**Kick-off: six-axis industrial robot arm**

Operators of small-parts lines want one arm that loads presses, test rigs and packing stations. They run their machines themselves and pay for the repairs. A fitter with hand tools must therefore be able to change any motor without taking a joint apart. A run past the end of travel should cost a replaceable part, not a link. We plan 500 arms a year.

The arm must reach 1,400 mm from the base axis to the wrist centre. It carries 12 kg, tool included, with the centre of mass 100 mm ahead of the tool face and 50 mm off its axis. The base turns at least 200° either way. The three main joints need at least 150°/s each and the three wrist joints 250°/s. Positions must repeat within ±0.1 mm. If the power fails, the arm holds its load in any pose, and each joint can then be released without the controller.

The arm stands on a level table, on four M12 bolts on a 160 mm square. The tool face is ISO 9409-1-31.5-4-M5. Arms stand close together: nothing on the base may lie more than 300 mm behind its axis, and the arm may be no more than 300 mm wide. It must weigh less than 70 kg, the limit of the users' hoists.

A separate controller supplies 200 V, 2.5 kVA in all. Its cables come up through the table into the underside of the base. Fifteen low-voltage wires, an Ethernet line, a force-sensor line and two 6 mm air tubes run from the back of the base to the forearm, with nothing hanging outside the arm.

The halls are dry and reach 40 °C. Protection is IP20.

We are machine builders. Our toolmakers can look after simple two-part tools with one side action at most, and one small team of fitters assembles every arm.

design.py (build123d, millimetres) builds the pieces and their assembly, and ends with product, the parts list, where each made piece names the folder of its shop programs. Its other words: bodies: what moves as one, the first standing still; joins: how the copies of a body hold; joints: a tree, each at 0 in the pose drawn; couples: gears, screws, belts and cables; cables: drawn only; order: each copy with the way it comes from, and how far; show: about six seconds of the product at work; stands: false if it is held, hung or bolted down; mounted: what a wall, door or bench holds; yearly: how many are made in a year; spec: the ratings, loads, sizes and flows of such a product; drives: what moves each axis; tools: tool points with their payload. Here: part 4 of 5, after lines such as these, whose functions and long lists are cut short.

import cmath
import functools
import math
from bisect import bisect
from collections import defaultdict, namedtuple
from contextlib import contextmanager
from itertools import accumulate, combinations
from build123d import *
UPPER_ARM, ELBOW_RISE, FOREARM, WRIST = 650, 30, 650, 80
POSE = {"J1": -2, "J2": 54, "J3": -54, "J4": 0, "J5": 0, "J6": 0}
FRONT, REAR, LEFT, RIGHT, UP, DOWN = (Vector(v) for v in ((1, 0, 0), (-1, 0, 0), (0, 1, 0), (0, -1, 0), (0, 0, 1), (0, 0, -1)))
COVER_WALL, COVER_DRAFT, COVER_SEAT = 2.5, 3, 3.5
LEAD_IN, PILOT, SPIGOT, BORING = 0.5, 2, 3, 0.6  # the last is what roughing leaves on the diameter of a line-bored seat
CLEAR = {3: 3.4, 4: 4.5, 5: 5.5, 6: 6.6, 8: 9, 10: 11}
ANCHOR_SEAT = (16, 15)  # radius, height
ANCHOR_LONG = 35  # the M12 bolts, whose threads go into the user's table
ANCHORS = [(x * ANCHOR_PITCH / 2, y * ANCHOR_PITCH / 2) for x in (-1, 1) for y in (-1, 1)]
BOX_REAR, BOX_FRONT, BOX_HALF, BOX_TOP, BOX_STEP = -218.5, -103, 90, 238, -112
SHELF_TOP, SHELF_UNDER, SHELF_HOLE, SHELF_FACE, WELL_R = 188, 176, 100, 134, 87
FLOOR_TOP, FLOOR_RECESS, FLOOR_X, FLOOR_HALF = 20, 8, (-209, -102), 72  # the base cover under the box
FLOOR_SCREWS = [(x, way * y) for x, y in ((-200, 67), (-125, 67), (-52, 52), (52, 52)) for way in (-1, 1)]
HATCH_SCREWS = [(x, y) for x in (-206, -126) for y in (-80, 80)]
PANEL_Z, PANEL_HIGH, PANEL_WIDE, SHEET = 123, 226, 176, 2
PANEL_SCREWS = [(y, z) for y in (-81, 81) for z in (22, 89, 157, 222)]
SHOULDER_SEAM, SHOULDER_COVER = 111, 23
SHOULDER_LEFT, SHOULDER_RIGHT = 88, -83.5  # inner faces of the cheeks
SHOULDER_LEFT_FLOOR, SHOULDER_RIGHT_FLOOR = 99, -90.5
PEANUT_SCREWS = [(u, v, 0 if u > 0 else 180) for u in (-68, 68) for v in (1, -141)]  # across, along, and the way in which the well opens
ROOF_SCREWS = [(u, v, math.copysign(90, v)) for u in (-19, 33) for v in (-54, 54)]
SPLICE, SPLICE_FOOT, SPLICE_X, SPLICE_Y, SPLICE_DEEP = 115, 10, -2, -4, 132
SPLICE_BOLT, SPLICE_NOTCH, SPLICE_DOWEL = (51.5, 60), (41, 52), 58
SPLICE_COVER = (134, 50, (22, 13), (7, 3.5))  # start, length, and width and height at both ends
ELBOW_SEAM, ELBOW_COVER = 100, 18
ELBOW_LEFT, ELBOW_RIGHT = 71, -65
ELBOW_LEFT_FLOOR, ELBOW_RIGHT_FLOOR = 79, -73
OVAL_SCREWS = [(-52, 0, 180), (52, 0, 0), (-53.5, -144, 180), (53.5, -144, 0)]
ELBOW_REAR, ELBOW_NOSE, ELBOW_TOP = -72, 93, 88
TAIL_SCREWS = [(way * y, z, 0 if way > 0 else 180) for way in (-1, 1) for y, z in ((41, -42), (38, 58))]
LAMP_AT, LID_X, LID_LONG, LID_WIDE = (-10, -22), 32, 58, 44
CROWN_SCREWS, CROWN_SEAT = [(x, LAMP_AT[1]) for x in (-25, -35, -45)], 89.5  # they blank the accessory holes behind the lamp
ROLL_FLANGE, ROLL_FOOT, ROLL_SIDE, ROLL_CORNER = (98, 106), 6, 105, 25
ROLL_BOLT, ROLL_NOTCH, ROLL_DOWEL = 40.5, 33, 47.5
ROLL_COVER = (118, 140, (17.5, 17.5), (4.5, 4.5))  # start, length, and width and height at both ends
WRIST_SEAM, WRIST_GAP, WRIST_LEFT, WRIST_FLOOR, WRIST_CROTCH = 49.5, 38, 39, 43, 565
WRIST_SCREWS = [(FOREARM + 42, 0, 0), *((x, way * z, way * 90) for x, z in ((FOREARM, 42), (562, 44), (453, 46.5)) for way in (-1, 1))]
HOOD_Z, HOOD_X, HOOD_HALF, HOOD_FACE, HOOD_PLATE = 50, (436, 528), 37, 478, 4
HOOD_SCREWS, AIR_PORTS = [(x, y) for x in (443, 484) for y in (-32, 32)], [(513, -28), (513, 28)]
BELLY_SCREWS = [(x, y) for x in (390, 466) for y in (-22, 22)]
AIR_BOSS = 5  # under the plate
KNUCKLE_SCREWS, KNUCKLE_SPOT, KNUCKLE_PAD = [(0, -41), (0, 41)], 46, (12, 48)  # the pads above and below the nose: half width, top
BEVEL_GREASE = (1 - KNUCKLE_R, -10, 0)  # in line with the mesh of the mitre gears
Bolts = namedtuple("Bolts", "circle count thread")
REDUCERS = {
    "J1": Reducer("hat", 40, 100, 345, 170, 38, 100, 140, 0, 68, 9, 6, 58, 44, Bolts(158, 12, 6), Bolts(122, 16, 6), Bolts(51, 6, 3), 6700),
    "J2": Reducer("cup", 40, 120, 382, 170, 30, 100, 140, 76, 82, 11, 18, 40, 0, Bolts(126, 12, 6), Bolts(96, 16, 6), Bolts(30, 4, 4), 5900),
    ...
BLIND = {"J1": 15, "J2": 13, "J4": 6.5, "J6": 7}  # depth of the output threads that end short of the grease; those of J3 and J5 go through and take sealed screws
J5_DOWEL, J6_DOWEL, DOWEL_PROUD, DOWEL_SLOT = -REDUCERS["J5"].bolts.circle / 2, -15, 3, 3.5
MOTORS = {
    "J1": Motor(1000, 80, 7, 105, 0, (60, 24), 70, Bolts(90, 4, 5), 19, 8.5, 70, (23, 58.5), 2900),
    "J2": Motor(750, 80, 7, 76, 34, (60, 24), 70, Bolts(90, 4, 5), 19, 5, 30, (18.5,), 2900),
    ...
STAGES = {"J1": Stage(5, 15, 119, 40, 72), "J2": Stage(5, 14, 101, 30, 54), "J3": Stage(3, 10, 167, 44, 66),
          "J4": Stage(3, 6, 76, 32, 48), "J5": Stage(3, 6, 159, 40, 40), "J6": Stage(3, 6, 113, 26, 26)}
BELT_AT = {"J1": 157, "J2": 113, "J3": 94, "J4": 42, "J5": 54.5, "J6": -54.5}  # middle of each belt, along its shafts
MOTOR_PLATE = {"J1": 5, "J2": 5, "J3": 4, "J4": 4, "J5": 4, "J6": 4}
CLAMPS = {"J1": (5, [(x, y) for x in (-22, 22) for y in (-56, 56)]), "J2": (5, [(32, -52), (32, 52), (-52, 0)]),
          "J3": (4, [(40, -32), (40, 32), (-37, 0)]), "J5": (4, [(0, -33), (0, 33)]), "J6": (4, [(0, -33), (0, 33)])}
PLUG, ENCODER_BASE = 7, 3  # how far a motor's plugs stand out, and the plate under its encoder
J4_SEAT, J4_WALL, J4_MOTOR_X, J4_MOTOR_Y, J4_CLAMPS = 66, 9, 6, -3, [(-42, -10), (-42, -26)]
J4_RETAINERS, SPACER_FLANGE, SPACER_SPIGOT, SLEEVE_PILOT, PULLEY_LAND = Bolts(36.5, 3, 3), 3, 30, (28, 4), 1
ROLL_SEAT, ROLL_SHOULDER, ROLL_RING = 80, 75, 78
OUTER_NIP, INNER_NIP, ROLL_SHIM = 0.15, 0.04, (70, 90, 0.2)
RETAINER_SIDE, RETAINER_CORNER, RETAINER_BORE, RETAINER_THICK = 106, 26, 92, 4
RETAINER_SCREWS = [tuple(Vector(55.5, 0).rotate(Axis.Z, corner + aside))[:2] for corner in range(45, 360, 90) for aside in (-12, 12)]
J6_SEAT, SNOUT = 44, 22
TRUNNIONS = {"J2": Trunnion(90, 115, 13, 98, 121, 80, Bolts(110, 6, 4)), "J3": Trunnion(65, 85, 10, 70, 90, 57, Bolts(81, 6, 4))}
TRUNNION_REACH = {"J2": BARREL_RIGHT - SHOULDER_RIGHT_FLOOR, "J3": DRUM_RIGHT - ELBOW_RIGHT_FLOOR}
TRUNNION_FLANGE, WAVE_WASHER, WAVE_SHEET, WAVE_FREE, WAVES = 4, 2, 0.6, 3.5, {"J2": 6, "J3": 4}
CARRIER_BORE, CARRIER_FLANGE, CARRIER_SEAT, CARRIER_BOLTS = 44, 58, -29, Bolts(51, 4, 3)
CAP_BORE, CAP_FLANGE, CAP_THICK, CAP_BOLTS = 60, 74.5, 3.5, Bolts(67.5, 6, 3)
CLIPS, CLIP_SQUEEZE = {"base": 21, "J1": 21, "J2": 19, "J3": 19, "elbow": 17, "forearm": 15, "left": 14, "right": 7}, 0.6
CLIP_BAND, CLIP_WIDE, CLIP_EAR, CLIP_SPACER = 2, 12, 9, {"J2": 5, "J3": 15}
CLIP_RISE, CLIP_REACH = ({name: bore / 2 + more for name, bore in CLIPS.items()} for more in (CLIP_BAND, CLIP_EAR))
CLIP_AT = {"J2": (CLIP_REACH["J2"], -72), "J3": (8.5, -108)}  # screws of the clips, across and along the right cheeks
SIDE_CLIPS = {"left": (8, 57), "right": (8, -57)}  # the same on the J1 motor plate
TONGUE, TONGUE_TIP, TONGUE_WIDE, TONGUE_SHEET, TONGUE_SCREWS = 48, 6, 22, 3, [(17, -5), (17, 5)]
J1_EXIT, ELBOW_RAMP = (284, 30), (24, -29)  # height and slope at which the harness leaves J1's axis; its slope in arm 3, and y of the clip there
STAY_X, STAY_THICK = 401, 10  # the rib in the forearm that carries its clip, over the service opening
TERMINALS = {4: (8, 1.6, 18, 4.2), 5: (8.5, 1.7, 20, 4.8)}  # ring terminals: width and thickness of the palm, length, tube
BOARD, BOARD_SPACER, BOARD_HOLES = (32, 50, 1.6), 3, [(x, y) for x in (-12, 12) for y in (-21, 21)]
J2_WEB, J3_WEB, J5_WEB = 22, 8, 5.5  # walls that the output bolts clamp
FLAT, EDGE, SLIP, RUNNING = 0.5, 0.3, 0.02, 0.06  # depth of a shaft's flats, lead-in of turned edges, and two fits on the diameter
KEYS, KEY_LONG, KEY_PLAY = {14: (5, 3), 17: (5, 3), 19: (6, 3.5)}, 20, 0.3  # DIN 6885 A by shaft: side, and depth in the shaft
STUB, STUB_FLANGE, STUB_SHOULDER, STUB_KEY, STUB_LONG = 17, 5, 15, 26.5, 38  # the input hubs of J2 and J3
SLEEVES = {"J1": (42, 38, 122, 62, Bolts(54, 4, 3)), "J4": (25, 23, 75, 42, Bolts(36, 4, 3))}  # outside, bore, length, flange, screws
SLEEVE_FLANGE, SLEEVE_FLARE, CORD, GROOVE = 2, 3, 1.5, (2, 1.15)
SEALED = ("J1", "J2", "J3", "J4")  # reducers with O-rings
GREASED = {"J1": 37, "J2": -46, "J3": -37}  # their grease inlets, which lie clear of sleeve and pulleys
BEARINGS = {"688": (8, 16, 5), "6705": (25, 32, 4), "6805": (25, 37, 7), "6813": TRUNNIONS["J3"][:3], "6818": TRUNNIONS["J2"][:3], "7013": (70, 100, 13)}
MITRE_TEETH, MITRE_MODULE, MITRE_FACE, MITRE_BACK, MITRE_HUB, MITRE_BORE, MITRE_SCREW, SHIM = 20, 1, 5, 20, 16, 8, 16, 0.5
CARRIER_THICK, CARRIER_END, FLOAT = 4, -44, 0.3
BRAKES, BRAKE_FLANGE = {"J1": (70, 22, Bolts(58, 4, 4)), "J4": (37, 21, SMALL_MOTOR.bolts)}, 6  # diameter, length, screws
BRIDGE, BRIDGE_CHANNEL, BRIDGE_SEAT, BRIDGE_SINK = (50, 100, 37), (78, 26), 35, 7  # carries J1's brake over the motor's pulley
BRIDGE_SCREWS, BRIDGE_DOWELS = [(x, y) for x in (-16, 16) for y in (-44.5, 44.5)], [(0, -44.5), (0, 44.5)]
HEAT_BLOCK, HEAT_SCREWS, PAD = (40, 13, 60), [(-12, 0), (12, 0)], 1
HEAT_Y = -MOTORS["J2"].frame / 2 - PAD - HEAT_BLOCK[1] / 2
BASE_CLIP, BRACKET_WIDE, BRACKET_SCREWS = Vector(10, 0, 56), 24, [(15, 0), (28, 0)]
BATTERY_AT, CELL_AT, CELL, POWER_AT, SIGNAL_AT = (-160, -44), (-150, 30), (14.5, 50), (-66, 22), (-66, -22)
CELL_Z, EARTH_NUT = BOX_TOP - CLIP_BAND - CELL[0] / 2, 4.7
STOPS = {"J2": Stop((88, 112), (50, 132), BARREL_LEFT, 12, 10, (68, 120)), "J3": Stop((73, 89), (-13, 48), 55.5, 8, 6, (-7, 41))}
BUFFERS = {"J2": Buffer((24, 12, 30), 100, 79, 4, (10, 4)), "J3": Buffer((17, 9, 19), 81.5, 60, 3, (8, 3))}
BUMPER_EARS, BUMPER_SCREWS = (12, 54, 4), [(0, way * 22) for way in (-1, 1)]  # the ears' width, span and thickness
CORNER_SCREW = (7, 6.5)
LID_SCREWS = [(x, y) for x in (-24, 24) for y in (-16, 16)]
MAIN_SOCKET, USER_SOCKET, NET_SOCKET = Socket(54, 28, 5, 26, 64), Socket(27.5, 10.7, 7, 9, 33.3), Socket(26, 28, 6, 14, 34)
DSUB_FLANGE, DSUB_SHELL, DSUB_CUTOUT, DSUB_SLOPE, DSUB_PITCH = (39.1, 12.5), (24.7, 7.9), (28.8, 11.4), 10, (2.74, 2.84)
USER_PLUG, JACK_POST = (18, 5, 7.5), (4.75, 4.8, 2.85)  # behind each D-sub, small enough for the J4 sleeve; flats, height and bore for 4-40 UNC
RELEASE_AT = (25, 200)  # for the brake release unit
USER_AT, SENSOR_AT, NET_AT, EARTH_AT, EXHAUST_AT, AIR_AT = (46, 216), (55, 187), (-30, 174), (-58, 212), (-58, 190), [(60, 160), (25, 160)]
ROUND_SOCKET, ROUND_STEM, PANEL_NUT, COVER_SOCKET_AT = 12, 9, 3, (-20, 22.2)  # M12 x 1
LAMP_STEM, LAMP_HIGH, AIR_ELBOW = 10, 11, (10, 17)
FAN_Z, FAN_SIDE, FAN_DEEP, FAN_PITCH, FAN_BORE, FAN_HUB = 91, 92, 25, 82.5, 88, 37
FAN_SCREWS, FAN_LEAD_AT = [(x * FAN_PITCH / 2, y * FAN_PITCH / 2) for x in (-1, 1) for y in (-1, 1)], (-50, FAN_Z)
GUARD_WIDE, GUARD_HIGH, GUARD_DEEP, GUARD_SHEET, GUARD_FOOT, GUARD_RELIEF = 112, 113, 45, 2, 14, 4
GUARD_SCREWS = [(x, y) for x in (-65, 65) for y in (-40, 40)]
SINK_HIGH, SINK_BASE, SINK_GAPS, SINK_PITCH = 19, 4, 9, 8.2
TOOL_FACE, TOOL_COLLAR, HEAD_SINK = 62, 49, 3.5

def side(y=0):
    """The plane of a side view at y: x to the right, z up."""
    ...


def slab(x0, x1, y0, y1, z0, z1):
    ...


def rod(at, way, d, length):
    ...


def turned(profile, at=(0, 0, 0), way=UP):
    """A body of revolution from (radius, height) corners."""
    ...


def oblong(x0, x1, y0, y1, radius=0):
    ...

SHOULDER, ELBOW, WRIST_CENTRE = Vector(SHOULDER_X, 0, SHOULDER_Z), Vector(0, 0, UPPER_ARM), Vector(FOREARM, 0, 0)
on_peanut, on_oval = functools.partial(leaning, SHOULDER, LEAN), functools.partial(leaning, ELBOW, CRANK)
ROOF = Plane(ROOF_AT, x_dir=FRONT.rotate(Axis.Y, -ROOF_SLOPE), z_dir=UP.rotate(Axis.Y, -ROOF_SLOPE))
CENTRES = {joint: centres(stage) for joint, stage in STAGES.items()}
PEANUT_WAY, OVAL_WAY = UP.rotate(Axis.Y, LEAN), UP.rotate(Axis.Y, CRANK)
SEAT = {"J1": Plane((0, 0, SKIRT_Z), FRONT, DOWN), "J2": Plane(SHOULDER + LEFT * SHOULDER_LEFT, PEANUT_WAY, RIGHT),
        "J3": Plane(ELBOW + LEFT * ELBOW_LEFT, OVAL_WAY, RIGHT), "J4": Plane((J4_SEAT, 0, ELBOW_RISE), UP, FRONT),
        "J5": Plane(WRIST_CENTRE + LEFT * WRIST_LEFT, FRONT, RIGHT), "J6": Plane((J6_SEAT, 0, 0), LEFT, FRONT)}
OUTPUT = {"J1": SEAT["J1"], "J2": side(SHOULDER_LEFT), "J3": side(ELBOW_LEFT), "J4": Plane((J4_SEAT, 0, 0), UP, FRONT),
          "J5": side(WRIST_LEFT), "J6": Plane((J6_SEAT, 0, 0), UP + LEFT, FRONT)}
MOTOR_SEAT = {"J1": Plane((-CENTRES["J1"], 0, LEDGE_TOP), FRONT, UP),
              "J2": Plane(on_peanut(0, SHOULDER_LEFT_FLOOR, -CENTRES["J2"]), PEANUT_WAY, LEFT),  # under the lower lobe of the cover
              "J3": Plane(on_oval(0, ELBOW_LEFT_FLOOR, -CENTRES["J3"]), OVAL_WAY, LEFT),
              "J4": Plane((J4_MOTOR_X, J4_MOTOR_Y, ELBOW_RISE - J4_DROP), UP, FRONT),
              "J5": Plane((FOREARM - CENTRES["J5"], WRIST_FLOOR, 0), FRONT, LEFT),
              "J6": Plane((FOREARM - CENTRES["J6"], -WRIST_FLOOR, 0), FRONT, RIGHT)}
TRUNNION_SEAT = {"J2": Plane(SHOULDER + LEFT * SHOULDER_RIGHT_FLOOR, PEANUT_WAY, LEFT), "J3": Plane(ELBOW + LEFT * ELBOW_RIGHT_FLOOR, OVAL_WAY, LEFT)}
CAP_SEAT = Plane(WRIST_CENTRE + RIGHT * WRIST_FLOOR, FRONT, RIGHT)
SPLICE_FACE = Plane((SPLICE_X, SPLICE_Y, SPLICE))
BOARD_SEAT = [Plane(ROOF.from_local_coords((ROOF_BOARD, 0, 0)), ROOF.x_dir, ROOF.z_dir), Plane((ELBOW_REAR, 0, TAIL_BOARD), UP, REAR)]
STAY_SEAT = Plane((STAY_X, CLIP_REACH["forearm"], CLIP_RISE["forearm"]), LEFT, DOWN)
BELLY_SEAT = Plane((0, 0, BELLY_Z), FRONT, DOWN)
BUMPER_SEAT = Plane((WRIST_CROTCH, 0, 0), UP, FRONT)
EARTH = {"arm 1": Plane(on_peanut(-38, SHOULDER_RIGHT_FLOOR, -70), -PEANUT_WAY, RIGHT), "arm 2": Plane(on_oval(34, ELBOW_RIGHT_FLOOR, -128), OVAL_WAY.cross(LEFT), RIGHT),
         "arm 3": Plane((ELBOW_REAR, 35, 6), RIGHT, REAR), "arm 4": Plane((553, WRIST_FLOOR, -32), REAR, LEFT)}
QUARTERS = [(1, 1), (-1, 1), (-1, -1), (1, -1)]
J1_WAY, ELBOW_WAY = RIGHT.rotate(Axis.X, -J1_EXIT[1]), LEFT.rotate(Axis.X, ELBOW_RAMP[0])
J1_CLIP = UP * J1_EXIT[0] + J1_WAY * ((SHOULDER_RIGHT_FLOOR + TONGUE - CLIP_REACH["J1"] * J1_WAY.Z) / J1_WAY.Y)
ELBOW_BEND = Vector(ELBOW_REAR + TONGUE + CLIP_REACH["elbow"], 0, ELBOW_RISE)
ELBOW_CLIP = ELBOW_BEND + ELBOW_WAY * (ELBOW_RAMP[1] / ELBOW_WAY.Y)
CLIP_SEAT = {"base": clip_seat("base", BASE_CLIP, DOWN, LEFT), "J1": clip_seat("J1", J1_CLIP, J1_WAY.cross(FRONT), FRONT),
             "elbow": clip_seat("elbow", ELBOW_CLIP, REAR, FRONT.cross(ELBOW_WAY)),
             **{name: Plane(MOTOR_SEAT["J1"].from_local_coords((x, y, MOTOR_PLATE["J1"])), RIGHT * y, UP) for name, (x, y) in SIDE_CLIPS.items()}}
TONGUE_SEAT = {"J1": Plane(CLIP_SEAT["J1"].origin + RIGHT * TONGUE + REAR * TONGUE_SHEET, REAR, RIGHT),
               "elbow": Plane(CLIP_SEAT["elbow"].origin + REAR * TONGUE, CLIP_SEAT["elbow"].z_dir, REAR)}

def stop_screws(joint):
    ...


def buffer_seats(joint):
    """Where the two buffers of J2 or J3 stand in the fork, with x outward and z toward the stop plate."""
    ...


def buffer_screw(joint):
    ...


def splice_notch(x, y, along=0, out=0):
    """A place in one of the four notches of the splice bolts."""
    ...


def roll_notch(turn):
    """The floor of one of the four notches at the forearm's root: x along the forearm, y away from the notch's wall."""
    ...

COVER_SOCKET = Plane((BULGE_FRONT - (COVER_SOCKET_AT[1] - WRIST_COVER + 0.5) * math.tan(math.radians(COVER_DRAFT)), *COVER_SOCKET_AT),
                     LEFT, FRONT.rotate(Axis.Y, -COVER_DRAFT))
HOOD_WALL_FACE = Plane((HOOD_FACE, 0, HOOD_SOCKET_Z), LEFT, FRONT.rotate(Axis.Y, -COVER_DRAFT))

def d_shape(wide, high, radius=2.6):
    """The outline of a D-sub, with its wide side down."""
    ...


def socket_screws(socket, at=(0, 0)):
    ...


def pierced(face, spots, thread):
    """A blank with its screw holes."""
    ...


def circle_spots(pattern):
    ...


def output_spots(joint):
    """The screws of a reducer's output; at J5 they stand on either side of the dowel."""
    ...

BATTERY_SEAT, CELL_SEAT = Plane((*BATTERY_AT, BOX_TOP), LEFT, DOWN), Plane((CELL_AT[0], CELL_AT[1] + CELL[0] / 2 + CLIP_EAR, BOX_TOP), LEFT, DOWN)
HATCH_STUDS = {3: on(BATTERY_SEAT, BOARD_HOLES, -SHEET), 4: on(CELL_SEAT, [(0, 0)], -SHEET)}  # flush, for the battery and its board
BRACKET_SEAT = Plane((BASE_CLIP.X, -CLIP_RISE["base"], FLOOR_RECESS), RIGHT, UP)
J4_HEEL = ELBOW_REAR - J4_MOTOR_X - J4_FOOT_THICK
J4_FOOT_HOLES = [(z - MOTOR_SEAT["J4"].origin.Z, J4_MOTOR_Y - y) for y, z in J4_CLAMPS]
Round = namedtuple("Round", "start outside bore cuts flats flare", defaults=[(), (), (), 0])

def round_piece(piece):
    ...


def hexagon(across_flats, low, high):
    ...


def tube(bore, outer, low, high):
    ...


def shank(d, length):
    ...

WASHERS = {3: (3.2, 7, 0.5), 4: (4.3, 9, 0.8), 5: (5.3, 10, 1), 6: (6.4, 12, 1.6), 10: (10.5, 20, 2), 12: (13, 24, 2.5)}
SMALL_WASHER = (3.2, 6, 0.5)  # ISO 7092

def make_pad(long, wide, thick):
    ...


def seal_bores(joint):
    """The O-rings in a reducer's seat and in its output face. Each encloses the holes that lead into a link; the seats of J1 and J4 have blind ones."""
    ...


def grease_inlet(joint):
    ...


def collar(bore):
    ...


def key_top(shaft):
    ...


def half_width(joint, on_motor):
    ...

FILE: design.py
# ---- Fan, lamp, sockets and air fittings: each stands on its panel at z = 0
def make_fan_frame():
    with BuildPart() as frame:
        with BuildSketch(Plane.XY, Plane.XY.offset(FAN_DEEP - 4)):
            RectangleRounded(FAN_SIDE, FAN_SIDE, 4)
        extrude(amount=4)
        with BuildSketch():
            Circle(FAN_SIDE / 2 - 0.2)
            with Locations(*FAN_SCREWS):
                Circle(3.8)
        extrude(amount=FAN_DEEP)
        Hole(FAN_BORE / 2)
        with Locations(*FAN_SCREWS):
            Hole(CLEAR[4] / 2)
        with BuildSketch():  # the motor's base and its struts
            Circle(FAN_HUB / 2)
            Rectangle(FAN_BORE + 1, 4)
            Rectangle(4, FAN_BORE + 1)
        extrude(amount=3)
        add(tube(0, 8, 3, FAN_DEEP - 8))
    return frame.part


def make_fan_rotor():
    low, high, tip = 3.4, FAN_DEEP - 0.5, FAN_BORE / 2 - 1.2
    with BuildPart() as blade:
        for r, lean in ((FAN_HUB / 2 - 3, 48), (tip + 2, 28)):
            with BuildSketch(Plane((r, 0, (low + high) / 2), LEFT.rotate(Axis.X, lean), FRONT)):
                Rectangle(0.75 * (high - low) / math.sin(math.radians(lean)), 1.2)
        loft()
        add(tube(0, 2 * tip, low, high), mode=Mode.INTERSECT)
    with BuildPart() as rotor:
        add([tube(0, FAN_HUB, low, high), *(blade.part.rotate(Axis.Z, 360 * k / 7) for k in range(7))])
        add(tube(0, 8 + RUNNING, 0, FAN_DEEP - 7.8), mode=Mode.SUBTRACT)
    return rotor.part


def make_lamp():
    with BuildPart() as lamp:
        add(turned([(0, -LAMP_STEM), (4, -LAMP_STEM), (4, 0), (8, 0), (7.5, LAMP_HIGH), (0, LAMP_HIGH)]))
        fillet(lamp.edges().sort_by(Axis.Z)[-1], 4)
    return lamp.part


def make_socket(socket, columns, rows):
    with BuildPart() as body:
        extrude(pierced(oblong(-socket.pitch / 2 - 3, socket.pitch / 2 + 3, -socket.high / 2 - 1.2, socket.high / 2 + 1.2, 2), socket_screws(socket), 3), amount=1, dir=UP)
        with BuildSketch(Plane.XY.offset(-socket.deep)):
            RectangleRounded(socket.wide, socket.high, 3)
        extrude(amount=socket.deep + socket.proud)
        with BuildSketch(Plane.XY.offset(socket.proud)):
            with GridLocations((socket.wide - 4) / columns, (socket.high - 3) / rows, columns, rows):
                Rectangle(0.55 * (socket.wide - 4) / columns, 0.5 * (socket.high - 3) / rows)
        extrude(amount=-socket.proud, mode=Mode.SUBTRACT)
    return body.part


def make_user_socket():
    socket, (pitch, rows) = USER_SOCKET, DSUB_PITCH
    with BuildPart() as body:
        extrude(pierced(oblong(*(way * size / 2 for size in DSUB_FLANGE for way in (-1, 1)), 1.5), socket_screws(socket), 3), amount=1, dir=UP)
        extrude(d_shape(socket.wide, socket.high), amount=socket.deep, dir=DOWN)
        extrude(d_shape(*DSUB_SHELL), amount=socket.proud, dir=UP)
        with BuildSketch(Plane.XY.offset(socket.proud)):
            for count, y in ((8, -rows / 2), (7, rows / 2)):
                with Locations((0, y)), GridLocations(pitch, 0, count, 1):
                    Circle(0.6)
        extrude(amount=1 - socket.proud, mode=Mode.SUBTRACT)
    return body.part


def make_jack_post(d, length):
    flats, high, bore = JACK_POST
    return hexagon(flats, 0, high) + turned([*shank(d, length), (0, 0)]) - tube(0, bore, 1, high)


def make_user_plug():
    return make_pad(*USER_PLUG)


def make_round_socket():
    with BuildPart() as socket:
        with BuildSketch():
            RectangleRounded(24, 15, 2)
        extrude(amount=3)
        add(tube(0, ROUND_SOCKET, -ROUND_STEM, 6))
        add(tube(7, 10, 1, 6), mode=Mode.SUBTRACT)
    return socket.part


def make_shorting_plug():
    return round_piece(Round(3, [(ROUND_SOCKET + 3, 12), (ROUND_SOCKET, 24)])) - tube(0, ROUND_SOCKET, 3, 6.5)


def make_panel_nut():
    return hexagon(ROUND_SOCKET + 2, 0, PANEL_NUT) - tube(0, ROUND_SOCKET, 0, PANEL_NUT)


def make_bulkhead_fitting():
    body = turned([(3.1, -ROUND_STEM), (ROUND_SOCKET / 2, -ROUND_STEM), (ROUND_SOCKET / 2, 16), (4, 16), (4, 17), (5.5, 17), (5.5, 19), (3.1, 19),
                   (3.1, 4), (2, 4), (2, 2), (3.1, 2)])
    return body + (hexagon(ROUND_SOCKET + 2, 0, 5) - tube(0, 8, 0, 5))


def make_blanking_plug():
    r = ROUND_SOCKET / 2
    slits = [slab(-2 * r, 2 * r, -0.6, 0.6, -5, 0).rotate(Axis.Z, turn) for turn in (0, 60, 120)]
    return turned([(0, 0), (r - 1, 0), (r - 1, -5), (r - 0.3, -5), (r + 0.5, -SHEET - 0.1), (r, -SHEET - 0.1), (r, 0), (r + 2, 0), (r + 1.5, 1.5), (0, 1.5)]) - slits


def make_elbow():
    axis, reach = AIR_ELBOW
    with BuildPart() as elbow:
        add([tube(0, 5, -4, 0), hexagon(8, 0, 3), tube(0, 8, 3, axis), turned([(0, -5), (4.2, -5), (5.2, -4), (5.2, reach - 3), (4, reach - 3), (4, reach - 1.5),
                                                                             (5, reach - 1.5), (5, reach), (0, reach)], (0, 0, axis), FRONT)])
        add([tube(0, 2.5, -4, axis), rod((-2, 0, axis), FRONT, 3, reach), rod((3, 0, axis), FRONT, 6.2, reach)], mode=Mode.SUBTRACT)
    return elbow.part


# ---- Putting it together. Places are given in the frame of a link; the pose turns them into the base's.
# Cap screws in metal are class 12.9, tightened to 2 (M3), 4 (M4), 8 (M5), 13 (M6), 22 (M8), 45 (M10) and 100 N m (M12); those on plastics and boards have a nylon patch and take 0.25 N m.
# The sealed screws, whose threads open into a reducer's grease, come pre-coated with thread sealant and are used once.
FRAME = {"base": Location(), "arm 1": Rot(0, 0, POSE["J1"])}
FRAME["arm 2"] = FRAME["arm 1"] * Pos(SHOULDER) * Rot(0, -POSE["J2"], 0)
FRAME["arm 3"] = FRAME["arm 2"] * Pos(ELBOW) * Rot(0, -POSE["J3"], 0)
FRAME["arm 4"] = FRAME["arm 3"] * Pos(0, 0, ELBOW_RISE) * Rot(POSE["J4"], 0, 0)
FRAME["arm 5"] = FRAME["arm 4"] * Pos(WRIST_CENTRE) * Rot(0, -POSE["J5"], 0)
FRAME["arm 6"] = FRAME["arm 5"] * Rot(POSE["J6"], 0, 0)
LINKS = dict(zip(POSE, zip(FRAME, list(FRAME)[1:])))  # the two links of each joint
TABLE = UP * (ANCHOR_LONG - ANCHOR_SEAT[1] - WASHERS[12][2])  # where the base stands; the product's zero is at the tips of the anchor bolts
PLACES, BODIES, JOINS, ORDER, BENCHES = defaultdict(list), defaultdict(list), [], [], []


def seen(link, plane=Plane.XY):
    """A plane of a link, in the base's frame."""
    return Plane(FRAME[link] * plane.location)


def spot(link, *at):
    return seen(link).from_local_coords(Vector(*at))


def shifted(plane, x=0, y=0, z=0, turn=0, flip=False):
    return Plane(plane.location * Pos(x, y, z) * Rot(0, 0, turn) * Rot(180 * flip, 0, 0))


def fit(name, body, *planes):
    """Places copies of a piece on a body, and gives their names."""
    names = [f"{name}-{len(PLACES[name]) + k + 1}" for k in range(len(planes))]
    PLACES[name] += [plane.location for plane in planes]
    BODIES[body] += names
    return names


def put(names, way=None, travel=40, **how):
    """A step of the assembly."""
    (BENCHES[-1] if BENCHES else ORDER).append({"put": names, **({"from": way, "travel": travel} if way else {}), **how})
    return names[0]


@contextmanager
def bench(name):
    """What is put together aside."""
    BENCHES.append([])
    yield [f"@{name}"]
    ORDER.append({"group": name, "steps": BENCHES.pop()})


def screw(body, plane, spots, d, length, z=0, kind="Screw", washer=False, aside=None, deep=25):
    """Screws that come down a plane's z axis, in a notch after coming in from aside, and bear on it at the height z."""
    seats = [shifted(plane, x, y, z) for x, y, *_ in (circle_spots(spots) if isinstance(spots, Bolts) else spots)]

    def come(names, travel):
        return put(names, path=[plane.z_dir * (length + 1), aside * 30]) if aside else put(names, plane.z_dir, travel)

    if washer:
        come(fit(f"Washer M{d}", body, *seats), 10)
        seats = [seat.offset(WASHERS[d][2]) for seat in seats]
    come(fit(f"{kind} M{d}x{length}", body, *seats), length + deep)


def nuts(body, plane, spots, d, z):
    """Lock nuts that bear on a plane at the height z."""
    put(fit(f"Lock nut M{d}", body, *(shifted(plane, x, y, z) for x, y in spots)), plane.z_dir, 10)


def press_in(name, body, to, way, *planes):
    names = fit(name, body, *planes)
    put(names, way, 25)
    JOINS.extend([copy, to, "press"] for copy in names)
    return names[0]


def lock(body, plane, shaft, d, length):
    """Two set screws: on the key and the shaft, or on the shaft's two flats."""
    for way, tip in zip((plane.x_dir, plane.y_dir), (key_top(shaft), shaft / 2) if shaft in KEYS else [shaft / 2 - FLAT] * 2):
        put(fit(f"Set screw M{d}x{length}", body, Plane(plane.origin + way * (tip + length), z_dir=way)), way, 60)


def lock_collar(body, plane, shaft, start):
    hub = collar(shaft)
    lock(body, plane.offset(start + hub.long / 2), shaft, hub.thread, hub.screw)


def key(body, plane, shaft, middle):
    wide, deep = KEYS[shaft]
    put(fit(f"Key {wide}x{wide}x{KEY_LONG}", body, Plane(plane.from_local_coords((shaft / 2 - deep, 0, middle)), plane.z_dir, plane.x_dir)), plane.x_dir, 10)


def bearing(code, plane, outer, inner, way):
    """Fits a bearing. Each ring is given as its body, and as the copy and the join that hold it, if any; the glue is retaining compound."""
    rings = []
    for name, (body, *held) in (("outer", outer), ("inner", inner)):
        rings += fit(f"Bearing {code} {name} ring", body, plane)
        JOINS.extend([[rings[-1], *held]] * bool(held))
    put(rings, way)


def stick(name, body, plane, to):
    JOINS.append([put(fit(name, body, plane), plane.z_dir, 10), to, "glue"])


def belt_plane(joint):
    """On the motor's axis in the middle of the belt, with x toward the driven pulley."""
    motor = MOTOR_SEAT[joint]
    toward = SEAT["J5" if joint == "J6" else joint].origin - motor.origin
    rise = abs(BELT_AT[joint]) - motor.origin.dot(motor.z_dir)
    return seen(MOTOR_LINK[joint], Plane(motor.origin + motor.z_dir * rise, toward - motor.z_dir * toward.dot(motor.z_dir), motor.z_dir))


MOTOR_LINK = {**{joint: links[0] for joint, links in LINKS.items()}, "J6": "arm 4"}
HOUSING_LINK = {**{joint: links for joint, links in LINKS.items()}, "J1": ("arm 1", "base")}  # J1's reducer stands on its output
BELT = {joint: belt_plane(joint) for joint in POSE}
ROTOR = {**BELT, "J1": shifted(BELT["J1"], turn=135)}  # J1's set screws face the rear opening of the base
PHASE = {joint: stage.teeth % 2 * 180 / stage.driven for joint, stage in STAGES.items()}  # the driven pulley's grooves meet the belt's teeth
DRIVEN = {joint: shifted(BELT[joint], CENTRES[joint], turn=PHASE[joint]) for joint in POSE}
HOUSING = {joint: seen(HOUSING_LINK[joint][0], SEAT[joint]) for joint in POSE}
OUTLET = {joint: seen(HOUSING_LINK[joint][1], OUTPUT[joint]) for joint in POSE}
INLET = {joint: Plane(seat.origin, DRIVEN[joint].x_dir, seat.z_dir) for joint, seat in HOUSING.items() if joint != "J6"}
INLET["J6"] = shifted(HOUSING["J6"], turn=180 / MITRE_TEETH - PHASE["J6"])  # a tooth of its mitre gear meets a gap of the other


def reducer(joint):
    """A reducer on the bench, with its O-rings and its grease plug."""
    gear, (housing, output) = REDUCERS[joint], HOUSING_LINK[joint]
    put(fit(f"{joint} reducer housing", housing, HOUSING[joint]) + fit(f"{joint} reducer output", output, OUTLET[joint])
        + fit(f"{joint} wave generator", f"{joint} input", INLET[joint]))
    if joint in SEALED:
        for body, bore, z, way in zip((housing, output), seal_bores(joint), (0, gear.length), (-1, 1)):
            put(fit(f"O-ring {bore}", body, HOUSING[joint].offset(z - way * GROOVE[1] / 2)), HOUSING[joint].z_dir * way)
    if joint in GREASED:
        screw(housing, shifted(HOUSING[joint], *grease_inlet(joint), flip=True), [(0, 0)], 5, 6, kind="Set screw")


def output_bolts(joint, web, length, washer=False):
    gear, kind = REDUCERS[joint], "Screw" if joint in BLIND else "Sealed screw"
    screw(HOUSING_LINK[joint][1], OUTLET[joint], output_spots(joint), gear.bolts.thread, length, gear.length + web, kind, washer)


def driven_side(joint):
    """The pulley of J2, J3 or J5, from the left."""
    gear, body, pulley, half = REDUCERS[joint], f"{joint} input", DRIVEN[joint], half_width(joint, False)
    if joint == "J5":
        put(fit("J5 pulley", body, pulley), pulley.z_dir)
        return screw(body, pulley, gear.inlet, 3, 20, half - HEAD_SINK)
    seat = shifted(INLET[joint], z=-PILOT, flip=True)
    put(fit("Input hub", body, seat), seat.z_dir)
    screw(body, seat, gear.inlet, 4, 12, STUB_FLANGE)
    key(body, seat, STUB, STUB_KEY)
    put(fit(f"{joint} pulley", body, pulley), seat.z_dir)
    lock_collar(body, pulley, STUB, half)


def separate_brake(joint, seat, link):
    hub = Plane(seat.origin, ROTOR[joint].x_dir, seat.z_dir)
    put(fit(f"{joint} brake field", link, seat) + fit(f"{joint} brake hub", f"{joint} rotor", hub), seat.z_dir, 60)
    lock_collar(f"{joint} rotor", hub, MOTORS[joint].shaft, BRAKES[joint][1] + 1)

def motor_unit(joint):
    """Builds a motor with its plate, pulley and brake, clamps it in its link and lays the belt on."""
    motor, link, rotor, thick = MOTORS[joint], MOTOR_LINK[joint], f"{joint} rotor", MOTOR_PLATE[joint]
    seat, name = seen(link, MOTOR_SEAT[joint]), "Wrist" if joint in ("J5", "J6") else joint
    shaft = Plane(seat.origin, ROTOR[joint].x_dir, seat.z_dir)
    with bench(f"{joint} motor unit") as unit:
        parts = ["stator", "brake", "encoder"] if motor.brake else ["stator", "encoder"]
        put([copy for part in parts for copy in fit(f"{name} motor {part}", link, seat)]
            + fit(f"{name} motor rotor", rotor, shaft))
        for middle in motor.keys:
            key(rotor, shaft, motor.shaft, middle)
        if joint == "J4":  # the motor's screws go into the brake
            put(fit("J4 motor bracket", link, seat), path=[seat.z_dir * (PILOT + 1), seat.y_dir * (PLUG + 1), seat.z_dir * 130])
            separate_brake(joint, seat.offset(thick), link)
        else:
            put(fit(f"{name} motor plate", link, seat), seat.z_dir, 130)
        screw(link, shifted(seat, flip=True), motor.bolts, motor.bolts.thread, {"J1": 12, "J2": 12, "J4": 14}.get(joint, 10), motor.flange)
        put(fit(f"{joint} motor pulley", rotor, ROTOR[joint]), seat.z_dir, 70)
        lock_collar(rotor, ROTOR[joint], motor.shaft, half_width(joint, True))
        if joint == "J2":
            block = shifted(seat, y=HEAT_Y)
            stick("J2 thermal pad", link, Plane(seat.from_local_coords((0, -motor.frame / 2, -HEAT_BLOCK[2] / 2)), seat.x_dir, -seat.y_dir), "J2 motor stator-1")
            put(fit("Heat block", link, block), -seat.y_dir)
            screw(link, block, HEAT_SCREWS, 4, 10, thick)
    if joint == "J4":
        put(unit, -seat.z_dir, 140)
        screw(link, shifted(seat, flip=True), [(x, -y) for x, y in J4_FOOT_HOLES], 4, 14, -J4_HEEL, washer=True)
    else:
        put(unit, path=[seat.x_dir * -7, seat.z_dir * 250] if joint == "J1" else [seat.z_dir * 170])
        if joint == "J2":  # its long screws stretch in sleeves
            put(fit("Spacer M5x10", link, *(shifted(seat, x, y, thick) for x, y in CLAMPS[joint][1])), seat.z_dir)
        screw(link, seat, CLAMPS[joint][1], CLAMPS[joint][0], {"J1": 16, "J2": 25, "J3": 12}.get(joint, 10), thick + 10 * (joint == "J2"), washer=True)
    # the belt is endless: it is slipped on from the side while the motor is slid in, and the plate's screws are tightened after
    put(fit(f"{joint} belt", link, BELT[joint]), in_place="wound")


def harness_bracket(name, link, *path):
    """The clip is screwed round the harness outside the link, and goes in on its bracket."""
    seat = seen(link, TONGUE_SEAT[name])
    with bench(f"{link} harness bracket") as bracket:
        put(fit("Harness bracket", link, seat))
        cover(f"Harness clip {CLIPS[name]}", link, seen(link, CLIP_SEAT[name]), [(0, 0)], 4, 6, CLIP_BAND)
    put(bracket, path=[*path, seat.z_dir * 90])
    screw(link, seat, TONGUE_SCREWS, 4, 10, TONGUE_SHEET)


def end_sleeve(joint, link, seat):
    """The bell mouth of a sleeve whose flange lies on the seat."""
    end = shifted(seat, z=SLEEVES[joint][2] - SLEEVE_FLANGE, flip=True)
    JOINS.append([put(fit(f"{joint} bell mouth", link, end), seat.z_dir), f"{joint} sleeve-1", "glue"])


def build_j1():
    gear, up = REDUCERS["J1"], shifted(HOUSING["J1"], flip=True)
    put(fit("Base", "base", Plane.XY))
    with bench("J1 reducer") as unit:
        reducer("J1")
        put(fit("J1 sleeve", "arm 1", HOUSING["J1"].offset(-PILOT)), UP, 130)
        screw("arm 1", up, SLEEVES["J1"][4], 3, 6, PILOT + SLEEVE_FLANGE)
    with bench("arm 1") as arm:
        put(fit("Arm 1", "arm 1", seen("arm 1")))
        put(unit, DOWN)
        screw("arm 1", HOUSING["J1"], gear.mount, 6, 50, gear.high)
    put(arm, UP, 130)
    output_bolts("J1", SHELF_TOP - SHELF_UNDER, 25)
    put(fit("J1 pulley", "J1 input", DRIVEN["J1"]), DOWN, 190)
    screw("J1 input", shifted(DRIVEN["J1"], flip=True), gear.inlet, 3, 20, half_width("J1", False))
    end_sleeve("J1", "arm 1", HOUSING["J1"].offset(-PILOT))
    motor_unit("J1")
    for name in SIDE_CLIPS:
        put(fit(f"Harness clip {CLIPS[name]}", "base", CLIP_SEAT[name]), path=[UP * 2, CLIP_SEAT[name].x_dir * 14, UP * 110])
        screw("base", CLIP_SEAT[name], [(0, 0)], 4, 6, CLIP_BAND)
    plate = MOTOR_SEAT["J1"].offset(MOTOR_PLATE["J1"])
    with bench("brake bridge") as bridge:
        press_in("Dowel 4x12", "base", put(fit("Brake bridge", "base", plate)), DOWN, *(shifted(plate, x, y, -4) for x, y in BRIDGE_DOWELS))
    put(bridge, UP, 110)
    screw("base", plate, BRIDGE_SCREWS, 4, 35, BRIDGE[2] - BRIDGE_SINK)
    separate_brake("J1", plate.offset(BRIDGE_SEAT), "base")
    screw("base", plate, BRAKES["J1"][2], 4, 30, BRIDGE_SEAT + BRAKES["J1"][1])


def hang(joint, unit, cheek, length):
    """Slides a link with its reducer into the fork, sets it on the pilot and bolts it through the left cheek."""
    seat, gear = HOUSING[joint], REDUCERS[joint]
    put(unit, path=[seat.z_dir * (PILOT + 0.2 + (WRIST_LEFT - WRIST_GAP) * (joint == "J5")), seat.x_dir * 260])
    screw(LINKS[joint][0], shifted(seat, flip=True), gear.mount, gear.mount.thread, length, cheek, "Sealed screw" if joint == "J3" else "Screw")
    driven_side(joint)


def hub_of_link(joint, name, code, web, length, washer):
    """A link of the main arm with its reducer on the left and its bearing on the right, whose inner ring slides on the trunnion."""
    fork, link = LINKS[joint]
    with bench(f"{joint} reducer") as unit:
        reducer(joint)
    casting, seat = put(fit(name, link, seen(link))), seen(fork, TRUNNION_SEAT[joint])
    put(unit, seat.z_dir, 90)
    output_bolts(joint, web, length, washer)
    bearing(code, seat.offset(TRUNNION_REACH[joint]), (link, casting, "glue"), (fork,), -seat.z_dir)


def right_cheek(joint, clip_screw):
    """The trunnion with its wave washer, and the clip of the harness."""
    fork, (across_cheek, along) = LINKS[joint][0], CLIP_AT[joint]
    seat = seen(fork, TRUNNION_SEAT[joint])
    out = shifted(seat, flip=True)
    put(fit(f"{joint} wave washer", fork, seat.offset(TRUNNION_REACH[joint] - WAVE_WASHER)), out.z_dir)
    put(fit(f"{joint} trunnion", fork, seat), out.z_dir, 60)
    screw(fork, out, TRUNNIONS[joint].bolts, 4, 10, TRUNNION_FLANGE)
    post, high = shifted(out, along, -across_cheek, turn=-90), CLIP_SPACER[joint]
    put(fit(f"Spacer M4x{high}", fork, post), out.z_dir)
    put(fit(f"Harness clip {CLIPS[joint]}", fork, post.offset(high)), out.z_dir)
    screw(fork, post, [(0, 0)], 4, clip_screw, high + CLIP_BAND)


def corner(name, link, floor, mirrored=False, along=0):
    put(fit(name, link, floor), path=[floor.z_dir * 25 + floor.x_dir * along])
    screw(link, floor, [(CORNER_SCREW[0], CORNER_SCREW[1] * (-1 if mirrored else 1))], 3, 8, COVER_SEAT)


def stop(joint, length, kind):
    """The stop plate on the left of a link's hub."""
    size, link = STOPS[joint], LINKS[joint][1]
    face = shifted(seen(link, side(size.seat)), flip=True)
    cover(f"{joint} stop plate", link, face, [(x, -y) for x, y in stop_screws(joint)], size.thread, length, size.thick, kind, kind == "Screw")


def buffers(joint, length):
    pad, fork = BUFFERS[joint], LINKS[joint][0]
    for seat in buffer_seats(joint):
        put(fit(f"{joint} buffer", fork, seen(fork, seat)), seen(fork, seat).z_dir, 20)
        screw(fork, seen(fork, seat), buffer_screw(joint), pad.thread, length, pad.ear[1])


def build_arm_2():
    with bench("arm 2 root") as root:
        hub_of_link("J2", "Arm 2 root", "6818", J2_WEB, 35, True)
    buffers("J2", 12)
    hang("J2", root, SHOULDER_LEFT_FLOOR - SHOULDER_LEFT, 20)
    stop("J2", 30, "Screw")
    right_cheek("J2", 12)
    harness_bracket("J1", "arm 1")
    motor_unit("J2")
    splice = seen("arm 2", SPLICE_FACE)
    press_in("Dowel 6x14", "arm 2", "Arm 2 root-1", splice.z_dir, *(shifted(splice, way * SPLICE_DOWEL, 0, -8) for way in (-1, 1)))
    with bench("arm 2 beam") as beam:
        put(fit("Arm 2 beam", "arm 2", seen("arm 2")))
        buffers("J3", 8)
    put(beam, splice.z_dir)
    for x, y in QUARTERS:
        screw("arm 2", splice, [(x * SPLICE_BOLT[0], y * SPLICE_BOLT[1])], 8, 25, SPLICE_FOOT, aside=splice.y_dir * y)
        corner("Arm 2 corner cover" if x == y else "Arm 2 mirrored corner cover", "arm 2", seen("arm 2", Plane(splice_notch(x, y, SPLICE_COVER[0]), UP, LEFT * y)), x != y)


def j4_drive():
    """The hollow reducer with its spacer, pulley, sleeve and the sleeve's bonded bearing."""
    gear, body, pulley, half = REDUCERS["J4"], "J4 input", DRIVEN["J4"], half_width("J4", False)
    rear = shifted(INLET["J4"], z=-PILOT, turn=90, flip=True)
    reducer("J4")
    put(fit("J4 spacer", body, rear), rear.z_dir)
    screw(body, rear, gear.inlet, 3, 8, SPACER_FLANGE)
    wheel = put(fit("J4 pulley", body, pulley), rear.z_dir)
    lock_collar(body, pulley, BEARINGS["6705"][1], half)
    face = shifted(OUTLET["J4"], z=gear.length, flip=True)
    guide = put(fit("J4 sleeve", "arm 4", face), pulley.z_dir, 80)
    screw("arm 4", OUTLET["J4"], SLEEVES["J4"][4], 3, 6, gear.length + SLEEVE_FLANGE)
    bearing("6705", pulley.offset(-half), (body, wheel, "glue"), ("arm 4", guide, "glue"), rear.z_dir)
    screw(body, shifted(pulley, flip=True), J4_RETAINERS, 3, 8, half, washer=True)
    end_sleeve("J4", "arm 4", face)


def build_arm_3():
    with bench("J4 drive") as drive:
        j4_drive()
    with bench("arm 3") as elbow:
        hub_of_link("J3", "Arm 3", "6813", J3_WEB, 14, False)
        put(drive, HOUSING["J4"].z_dir, 80)
        screw("arm 3", HOUSING["J4"], REDUCERS["J4"].mount, 3, 16, REDUCERS["J4"].high)
        bearing("7013", HOUSING["J4"].offset(ROLL_SEAT - J4_SEAT), ("arm 3",), ("arm 4",), HOUSING["J4"].z_dir)
        cover("J4 retainer", "arm 3", HOUSING["J4"].offset(ELBOW_NOSE - J4_SEAT), RETAINER_SCREWS, 4, 12, RETAINER_THICK, "Countersunk screw")
        stop("J3", 20, "Countersunk screw")
    hang("J3", elbow, ELBOW_LEFT_FLOOR - ELBOW_LEFT, 14)
    right_cheek("J3", 25)
    harness_bracket("elbow", "arm 3", spot("arm 3", -2, 8, -18) - spot("arm 3", 0, 0, 0))
    motor_unit("J3")
    motor_unit("J4")


def build_arm_4():
    flange, thick = seen("arm 4", Plane((ROLL_FLANGE[0], 0, 0), UP, FRONT)), ROLL_FLANGE[1] - ROLL_FLANGE[0]
    put(fit("J4 clamp ring", "arm 4", flange.offset(ELBOW_NOSE - ROLL_FLANGE[0])), flange.z_dir)
    put(fit("J4 shim", "arm 4", flange.offset(INNER_NIP / 2 - ROLL_SHIM[2])), flange.z_dir)
    with bench("arm 4 flange") as pinned:
        plate = put(fit("Arm 4 flange", "arm 4", flange))
        press_in("Dowel 4x12", "arm 4", plate, flange.z_dir, *(shifted(flange, 0, way * ROLL_DOWEL, 1) for way in (-1, 1)))
    put(pinned, flange.z_dir)
    output_bolts("J4", ROLL_FLANGE[1] - J4_SEAT - REDUCERS["J4"].length, 10)
    with bench("arm 4") as forearm:
        crotch = seen("arm 4", BUMPER_SEAT)
        put(fit("Arm 4", "arm 4", seen("arm 4")))
        put(fit("Stop pad", "arm 4", crotch), crotch.z_dir, 20)
        screw("arm 4", crotch, BUMPER_SCREWS, 4, 10, BUMPER_EARS[2])
    put(forearm, flange.z_dir)
    for turn in range(0, 360, 90):
        quarter = shifted(flange, turn=turn)
        screw("arm 4", quarter, [(ROLL_BOLT, -ROLL_BOLT)], 5, 12, thick + ROLL_FOOT, aside=quarter.x_dir + quarter.z_dir * 5)
        corner("Arm 4 corner cover", "arm 4", shifted(seen("arm 4", roll_notch(turn)), ROLL_COVER[0]), along=100)


def mitre_gear(body, apex):
    """A mitre gear against the shim that sets its mesh."""
    put(fit("Shim", body, apex.offset(MITRE_BACK)), -apex.z_dir)
    put(fit("Mitre gear", body, apex), -apex.z_dir)
    lock(body, apex.offset(MITRE_SCREW), MITRE_BORE, 3, 4)


def build_wrist():
    last, nose, right = REDUCERS["J6"], HOUSING["J6"], seen("arm 5", side())
    shaft, pulley = Plane(right.origin, -DRIVEN["J6"].y_dir, right.z_dir), shifted(DRIVEN["J6"], flip=True)
    with bench("J5 reducer") as tilt:
        reducer("J5")
    with bench("J6 reducer") as spin:
        reducer("J6")
        mitre_gear("J6 input", INLET["J6"].offset(-J6_SEAT))
    with bench("tool flange") as flange:
        tip = shifted(OUTLET["J6"], z=last.length, turn=45)
        press_in("Dowel 5x8", "arm 6", put(fit("Tool flange", "arm 6", tip)), -tip.z_dir, shifted(tip, J6_DOWEL, 0, -DOWEL_PROUD))
    with bench("arm 5") as wrist:
        casting, face = put(fit("Arm 5", "arm 5", seen("arm 5"))), OUTLET["J5"].offset(REDUCERS["J5"].length)
        press_in("Dowel 4x8", "arm 5", casting, -face.z_dir, shifted(face, J5_DOWEL, 0, -DOWEL_PROUD))
        put(tilt, -right.z_dir)
        put(fit("Small washer M3", "arm 5", *(shifted(face, x, y, J5_WEB) for x, y in output_spots("J5"))), face.z_dir, 60)
        output_bolts("J5", J5_WEB + SMALL_WASHER[2], 10)
        put(spin, nose.z_dir, 80)
        screw("arm 5", nose, last.mount, 3, 30, last.high)
        put(flange, tip.z_dir)
        screw("arm 6", tip, last.bolts, 3, 12, WRIST - J6_SEAT - last.length - HEAD_SINK)
        screw("arm 5", seen("arm 5", Plane.YZ), KNUCKLE_SCREWS, 3, 6, KNUCKLE_SPOT)  # they blank the accessory holes
        screw("arm 5", seen("arm 5", Plane(BEVEL_GREASE, UP, REAR)), [(0, 0)], 5, 6, kind="Set screw")
    hang("J5", wrist, WRIST_FLOOR - WRIST_LEFT, 10)
    with bench("bevel carrier") as bevel:
        carrier, pinion = put(fit("Bevel carrier", "arm 5", right)), put(fit("Pinion shaft", "J6 pinion", shaft), right.z_dir, 60)
        for z, way in ((MITRE_BACK + SHIM, -1), (-CARRIER_END - BEARINGS["688"][2], 1)):
            bearing("688", right.offset(z), ("arm 5", carrier, "glue"), ("J6 pinion", pinion, "glue"), right.z_dir * way)
        mitre_gear("J6 pinion", shaft)
        put(fit("Shim", "J6 pinion", right.offset(-CARRIER_END)), right.z_dir)
        put(fit("J6 pulley", "J6 pinion", pulley), right.z_dir)
        lock_collar("J6 pinion", pulley, MITRE_BORE, half_width("J6", False))
    put(bevel, right.z_dir, 60)
    screw("arm 5", right, CARRIER_BOLTS, 3, 10, CARRIER_THICK - CARRIER_SEAT)
    with bench("wrist cap") as cap:
        seat = put(fit("Wrist cap", "arm 4", seen("arm 4", CAP_SEAT)))
        bearing("6805", right.offset(-CARRIER_END - BEARINGS["6805"][2]), ("arm 4", seat, "glue"), ("arm 5",), -right.z_dir)
    put(cap, right.z_dir)
    screw("arm 4", seen("arm 4", CAP_SEAT), CAP_BOLTS, 3, 8, CAP_THICK)
    motor_unit("J5")
    motor_unit("J6")


def board(name, link, seat):
    put(fit("Spacer M3x3", link, *(shifted(seat, x, y) for x, y in BOARD_HOLES)), seat.z_dir)
    put(fit(name, link, seat.offset(BOARD_SPACER)), seat.z_dir)


def user_plug(link, panel):
    """The harness's plug on the header behind the D-sub that was fitted last."""
    JOINS.append([put(fit("User plug", link, shifted(panel, z=-USER_SOCKET.deep, flip=True)), -panel.z_dir, 3), f"User socket-{len(PLACES['User socket'])}", "snap"])


def panel_socket(name, socket, panel, kind="Button screw"):
    """A socket in one of the base's sheets."""
    put(fit(name, "base", panel), panel.z_dir, socket.deep + 2)
    screw("base", panel, socket_screws(socket), 3, 8, 1, kind)
    nuts("base", shifted(panel, flip=True), socket_screws(socket), 3, SHEET)


def nutted(name, link, panel, wall):
    put(fit(name, link, panel), panel.z_dir, ROUND_STEM + 2)
    put(fit("Panel nut", link, shifted(panel, z=-wall, flip=True)), -panel.z_dir, ROUND_STEM)


def cover(name, link, seat, spots, d, length, z=COVER_SEAT, kind="Screw", washer=False):
    put(fit(name, link, seat) if isinstance(name, str) else name, seat.z_dir, 60)
    screw(link, seat, spots, d, length, z, kind, washer)


def rear_panel(y=0, z=0):
    return Plane((BOX_REAR - SHEET, y, z), RIGHT, REAR)


def under_base(x, y):
    return Plane((x, y, FLOOR_RECESS - SHEET), FRONT, DOWN)


WRIST_COVER_SEAT = {name: seen("arm 4", Plane(way * WRIST_SEAM, FRONT, way)) for name, way in (("Ethernet socket", LEFT), ("Sensor socket", RIGHT))}
HOOD = seen("arm 4", Plane.XY.offset(HOOD_Z))
EARTH_STUD = Plane((BOX_REAR + EARTH_NUT, *EARTH_AT), DOWN, FRONT)


def close_base():
    ear = CLIP_SEAT["base"]
    with bench("cable bracket") as bracket:
        press_in("Clinch nut M4", "base", put(fit("Cable bracket", "base", BRACKET_SEAT)), -ear.z_dir, shifted(ear, z=-SHEET, flip=True))
    with bench("base cover") as floor:
        put(fit("Base cover", "base", Plane.XY.offset(FLOOR_RECESS - SHEET)))
        panel_socket("Power socket", MAIN_SOCKET, under_base(*POWER_AT))
        panel_socket("Signal socket", MAIN_SOCKET, under_base(*SIGNAL_AT))
        put(bracket, UP)
        screw("base", shifted(BRACKET_SEAT, flip=True), BRACKET_SCREWS, 4, 10, SHEET, "Button screw")
        nuts("base", BRACKET_SEAT, BRACKET_SCREWS, 4, SHEET)
        cover(f"Harness clip {CLIPS['base']}", "base", ear, [(0, 0)], 4, 8, CLIP_BAND)
    put(floor, DOWN, 140)
    screw("base", under_base(0, 0), FLOOR_SCREWS, 4, 8, kind="Button screw")
    with bench("connector plate") as rear:
        panel, fan = put(fit("Connector plate", "base", Plane.YZ.offset(BOX_REAR - SHEET))), rear_panel(0, FAN_Z)
        press_in("Clinch nut M3", "base", panel, FRONT, *(shifted(fan, x, y, -SHEET, flip=True) for x, y in GUARD_SCREWS))
        panel_socket("User socket", USER_SOCKET, rear_panel(*USER_AT), "Jack post")
        user_plug("base", rear_panel(*USER_AT))
        panel_socket("Ethernet panel socket", NET_SOCKET, rear_panel(*NET_AT))
        for name, at in (("Sensor socket", SENSOR_AT), ("Brake release socket", RELEASE_AT), *(("Bulkhead fitting", at) for at in AIR_AT)):
            nutted(name, "base", rear_panel(*at), SHEET)
        put(fit("Shorting plug", "base", rear_panel(*RELEASE_AT)), REAR)
        JOINS.append([put(fit("Blanking plug", "base", rear_panel(*EXHAUST_AT)), REAR), panel, "snap"])
        screw("base", rear_panel(*EARTH_AT), [(0, 0)], 5, 16, washer=True)
        for name, z in (("Earth nut", -EARTH_NUT), ("Ring terminal M5", 0), ("Earth nut", TERMINALS[5][1])):
            put(fit(name, "base", EARTH_STUD.offset(z)), FRONT)
        JOINS.append([put(fit("Grommet", "base", rear_panel(*FAN_LEAD_AT)), REAR), panel, "snap"])
        sink = put(fit("Heat sink", "base", Plane((BOX_REAR, 0, FAN_Z), RIGHT, UP)), FRONT)
        put(fit("Fan frame", "base", fan) + fit("Fan rotor", "fan rotor", fan), REAR)
        screw("base", fan, FAN_SCREWS, 4, 35, FAN_DEEP)
        stick("J1 thermal pad", "base", Plane((BOX_REAR + SINK_HIGH, 0, FAN_Z), LEFT, FRONT), sink)
        cover("Fan cover", "base", fan, GUARD_SCREWS, 3, 6, GUARD_SHEET, "Button screw")
    cover(rear, "base", rear_panel(), PANEL_SCREWS, 4, 8, 0, "Button screw")
    with bench("battery") as battery:
        clip = put(fit("Battery clip", "base", CELL_SEAT))
        JOINS.append([put(fit("Battery", "base", Plane((*CELL_AT, CELL_Z), LEFT, FRONT)), FRONT), clip, "clamp"])
    with bench("hatch") as hatch:
        sheet = put(fit("Base hatch", "base", Plane.XY.offset(BOX_TOP)))
        for name, spots in zip(("Stud M3x12", "Stud M4x10"), HATCH_STUDS.values()):
            press_in(name, "base", sheet, UP, *(Plane(at, z_dir=DOWN) for at in spots))
        board("Battery board", "base", BATTERY_SEAT)
        nuts("base", BATTERY_SEAT, BOARD_HOLES, 3, BOARD_SPACER + BOARD[2])
        put(battery, DOWN)
        nuts("base", CELL_SEAT, [(0, 0)], 4, CLIP_BAND)
    cover(hatch, "base", Plane.XY.offset(BOX_TOP), HATCH_SCREWS, 4, 8, SHEET, "Button screw")


def close_arms():
    for link, seat in zip(("arm 1", "arm 3"), BOARD_SEAT):
        board("Gyro board", link, seen(link, seat))
        screw(link, seen(link, seat), BOARD_HOLES, 3, 10, BOARD_SPACER + BOARD[2])
    for link, seat in EARTH.items():
        cover("Ring terminal M4", link, seen(link, seat), [(0, 0)], 4, 8, TERMINALS[4][1])
    cover("Centre cover", "arm 1", seen("arm 1", ROOF), ROOF_SCREWS, 4, 10)
    for way, name in ((LEFT, "Arm 2 left cover"), (RIGHT, "Arm 2 right cover")):
        cover("Arm 1 cover", "arm 1", seen("arm 1", Plane(SHOULDER + way * SHOULDER_SEAM, PEANUT_WAY.cross(way), way)), PEANUT_SCREWS, 4, 10)
        cover(name, "arm 2", seen("arm 2", Plane(ELBOW + way * ELBOW_SEAM, OVAL_WAY.cross(way), way)), OVAL_SCREWS, 4, 10)
    cover("Arm 3 cover", "arm 3", seen("arm 3", Plane((ELBOW_REAR, 0, 0), RIGHT, REAR)), TAIL_SCREWS, 4, 10)
    top = seen("arm 3", Plane.XY.offset(ELBOW_TOP))
    put(fit("Lamp", "arm 3", shifted(top, *LAMP_AT)), top.z_dir)
    screw("arm 3", seen("arm 3"), CROWN_SCREWS, 4, 8, CROWN_SEAT)
    cover("Arm 3 lid", "arm 3", shifted(top, LID_X), LID_SCREWS, 3, 6, SHEET, "Button screw")
    rib = seen("arm 4", STAY_SEAT)
    put(fit(f"Harness clip {CLIPS['forearm']}", "arm 4", rib), path=[rib.z_dir * 5 - rib.x_dir * 5, rib.z_dir * 70])
    screw("arm 4", rib, [(0, 0)], 4, 10, CLIP_BAND, deep=70)
    cover("Arm 4 lid", "arm 4", seen("arm 4", BELLY_SEAT), BELLY_SCREWS, 3, 8, SHEET)
    with bench("connector mount") as mount:
        put(fit("Connector mount", "arm 4", HOOD))
        wall = Plane(HOOD.location * HOOD_WALL_FACE.location)
        cover("User socket", "arm 4", wall, socket_screws(USER_SOCKET), 3, 6, 1, "Jack post")
        user_plug("arm 4", wall)
        for x, y in AIR_PORTS:
            for port in (shifted(HOOD, x, y, HOOD_PLATE), shifted(HOOD, x, y, -AIR_BOSS, turn=180, flip=True)):
                put(fit("Air elbow", "arm 4", port), port.z_dir)
    cover(mount, "arm 4", HOOD, HOOD_SCREWS, 3, 8, HOOD_PLATE)
    for name, seat in WRIST_COVER_SEAT.items():
        with bench(f"cover with {name.lower()}") as side_cover:
            put(fit("Arm 4 cover", "arm 4", seat))
            nutted(name, "arm 4", Plane(seat.location * COVER_SOCKET.location), COVER_WALL * (1 + math.tan(math.radians(COVER_DRAFT))))
        cover(side_cover, "arm 4", seat, WRIST_SCREWS, 3, 8)


def bolt_down():
    for x, y in ANCHORS:
        screw("base", Plane.XY, [(x, y)], 12, ANCHOR_LONG, ANCHOR_SEAT[1], washer=True, aside=LEFT * math.copysign(3, y))


for build in (build_j1, build_arm_2, build_arm_3, build_arm_4, build_wrist, close_base, close_arms, bolt_down):
    build()

# ---- The harness: one trunk through the joints, from which each cable branches to its plug
# It is clipped on both sides of each joint, and cables leave it only behind a clip. Between the clips, a loop in the base, one under the right cover of arm 2
# and a coil in the forearm keep the twist under the 360 degrees a metre that torsion-rated cable bears. It is clipped with each joint in the middle of its range.
CLIP_Y = {joint: floor - CLIP_SPACER[joint] - CLIP_RISE[joint] for joint, floor in (("J2", SHOULDER_RIGHT_FLOOR), ("J3", ELBOW_RIGHT_FLOOR))}
BASE_LOOP = [((56, 0, BASE_CLIP.Z), 27), ((56, 56, 68), 27), ((-58, 56, 88), 46), ((-58, -56, 94), 46), ((56, -56, 96), 27), ((56, 0, 96), 27), ((0, 0, 96), 27)]
OVAL_LANE = CLIP_AT["J3"][0] - CLIP_REACH["J3"]
OVAL_LOOP = [(OVAL_LANE, -90, 25), (-37, -66, 30), (-35, 42, 34), (35, 42, 34), (37, -62, 24), (-18, -62, 22.5), (0, 0, 24)]  # across, along, radius
COIL_X, COIL_STEP, COIL_R, COIL_QUARTERS = 126, 31, 39, 8
# corners of the trunk: link, place, and the bend's radius or the name of the clip there
TRUNK = [("base", BASE_CLIP, "base"), *(("base", *corner) for corner in BASE_LOOP), ("arm 1", UP * J1_EXIT[0], 30), ("arm 1", J1_CLIP, "J1"),
         ("arm 1", UP * J1_EXIT[0] + J1_WAY * (CLIP_Y["J2"] / J1_WAY.Y), 30), ("arm 1", on_peanut(0, CLIP_Y["J2"], -100), 60),
         ("arm 1", on_peanut(0, CLIP_Y["J2"], CLIP_AT["J2"][1]), "J2"), ("arm 1", on_peanut(0, CLIP_Y["J2"], 0), 26), ("arm 2", (0, -42, 0), 26),
         ("arm 2", (0, -42, 62), 40), ("arm 2", (SPLICE_X, -10, SPLICE), 60), ("arm 2", (-13, 0, 264), 200), ("arm 2", (-18, -10, 385), 40),
         ("arm 2", on_oval(OVAL_LANE, CLIP_Y["J3"], -148), 40), ("arm 2", on_oval(OVAL_LANE, CLIP_Y["J3"], CLIP_AT["J3"][1]), "J3"),
         *(("arm 2", on_oval(u, CLIP_Y["J3"], v), radius) for u, v, radius in OVAL_LOOP), ("arm 3", ELBOW_CLIP - ELBOW_WAY * 30, 30),
         ("arm 3", ELBOW_CLIP, "elbow"), ("arm 3", ELBOW_BEND, 24),
         *(("arm 4", Vector(COIL_X + k * COIL_STEP, COIL_R * (0 < k < COIL_QUARTERS), 0).rotate(Axis.X, 90 * k), 29) for k in range(COIL_QUARTERS + 1)),
         ("arm 4", (STAY_X, 0, 0), "forearm")]
BESIDE_BELT = {"left": (6, 6, 5, 4, 4, 4), "right": (4.5, 3, 2.5, 2)}  # the cables in the two clips on the J1 motor plate
Strand = namedtuple("Strand", "d colour head clip tail")
STRANDS, CABLES = [], []


def rounded(corners):
    """The two ends of each bend or clip of a line of (link, place, radius or clip), with their directions."""
    bends = []
    for (_, a, _), (link, b, radius), (_, c, _) in zip(corners, corners[1:], corners[2:]):
        come, go = (b - a).normalized(), (c - b).normalized()
        reach = CLIP_WIDE / 2 if radius in CLIPS else radius * math.tan(math.radians(come.get_angle(go) / 2))
        bends.append([(link, b - come * reach, come), (link, b + go * reach, go)])
    return bends


def trunk_stations():
    """The pairs of cross sections at the ends of the trunk's bends and clips, carried along without twist."""
    corners = [(link, spot(link, at), radius) for link, at, radius in (("base", BASE_CLIP + REAR, 0), *TRUNK, ("arm 4", WRIST_CENTRE, 0))]
    x_dir, last = LEFT, FRONT
    for bend in rounded(corners):
        pair = []
        for _, at, way in bend:
            if last.get_angle(way) > 0.01:
                x_dir = x_dir.rotate(Axis((0, 0, 0), last.cross(way)), last.get_angle(way))
            pair.append(Plane(at, x_dir, last := way))
        yield pair
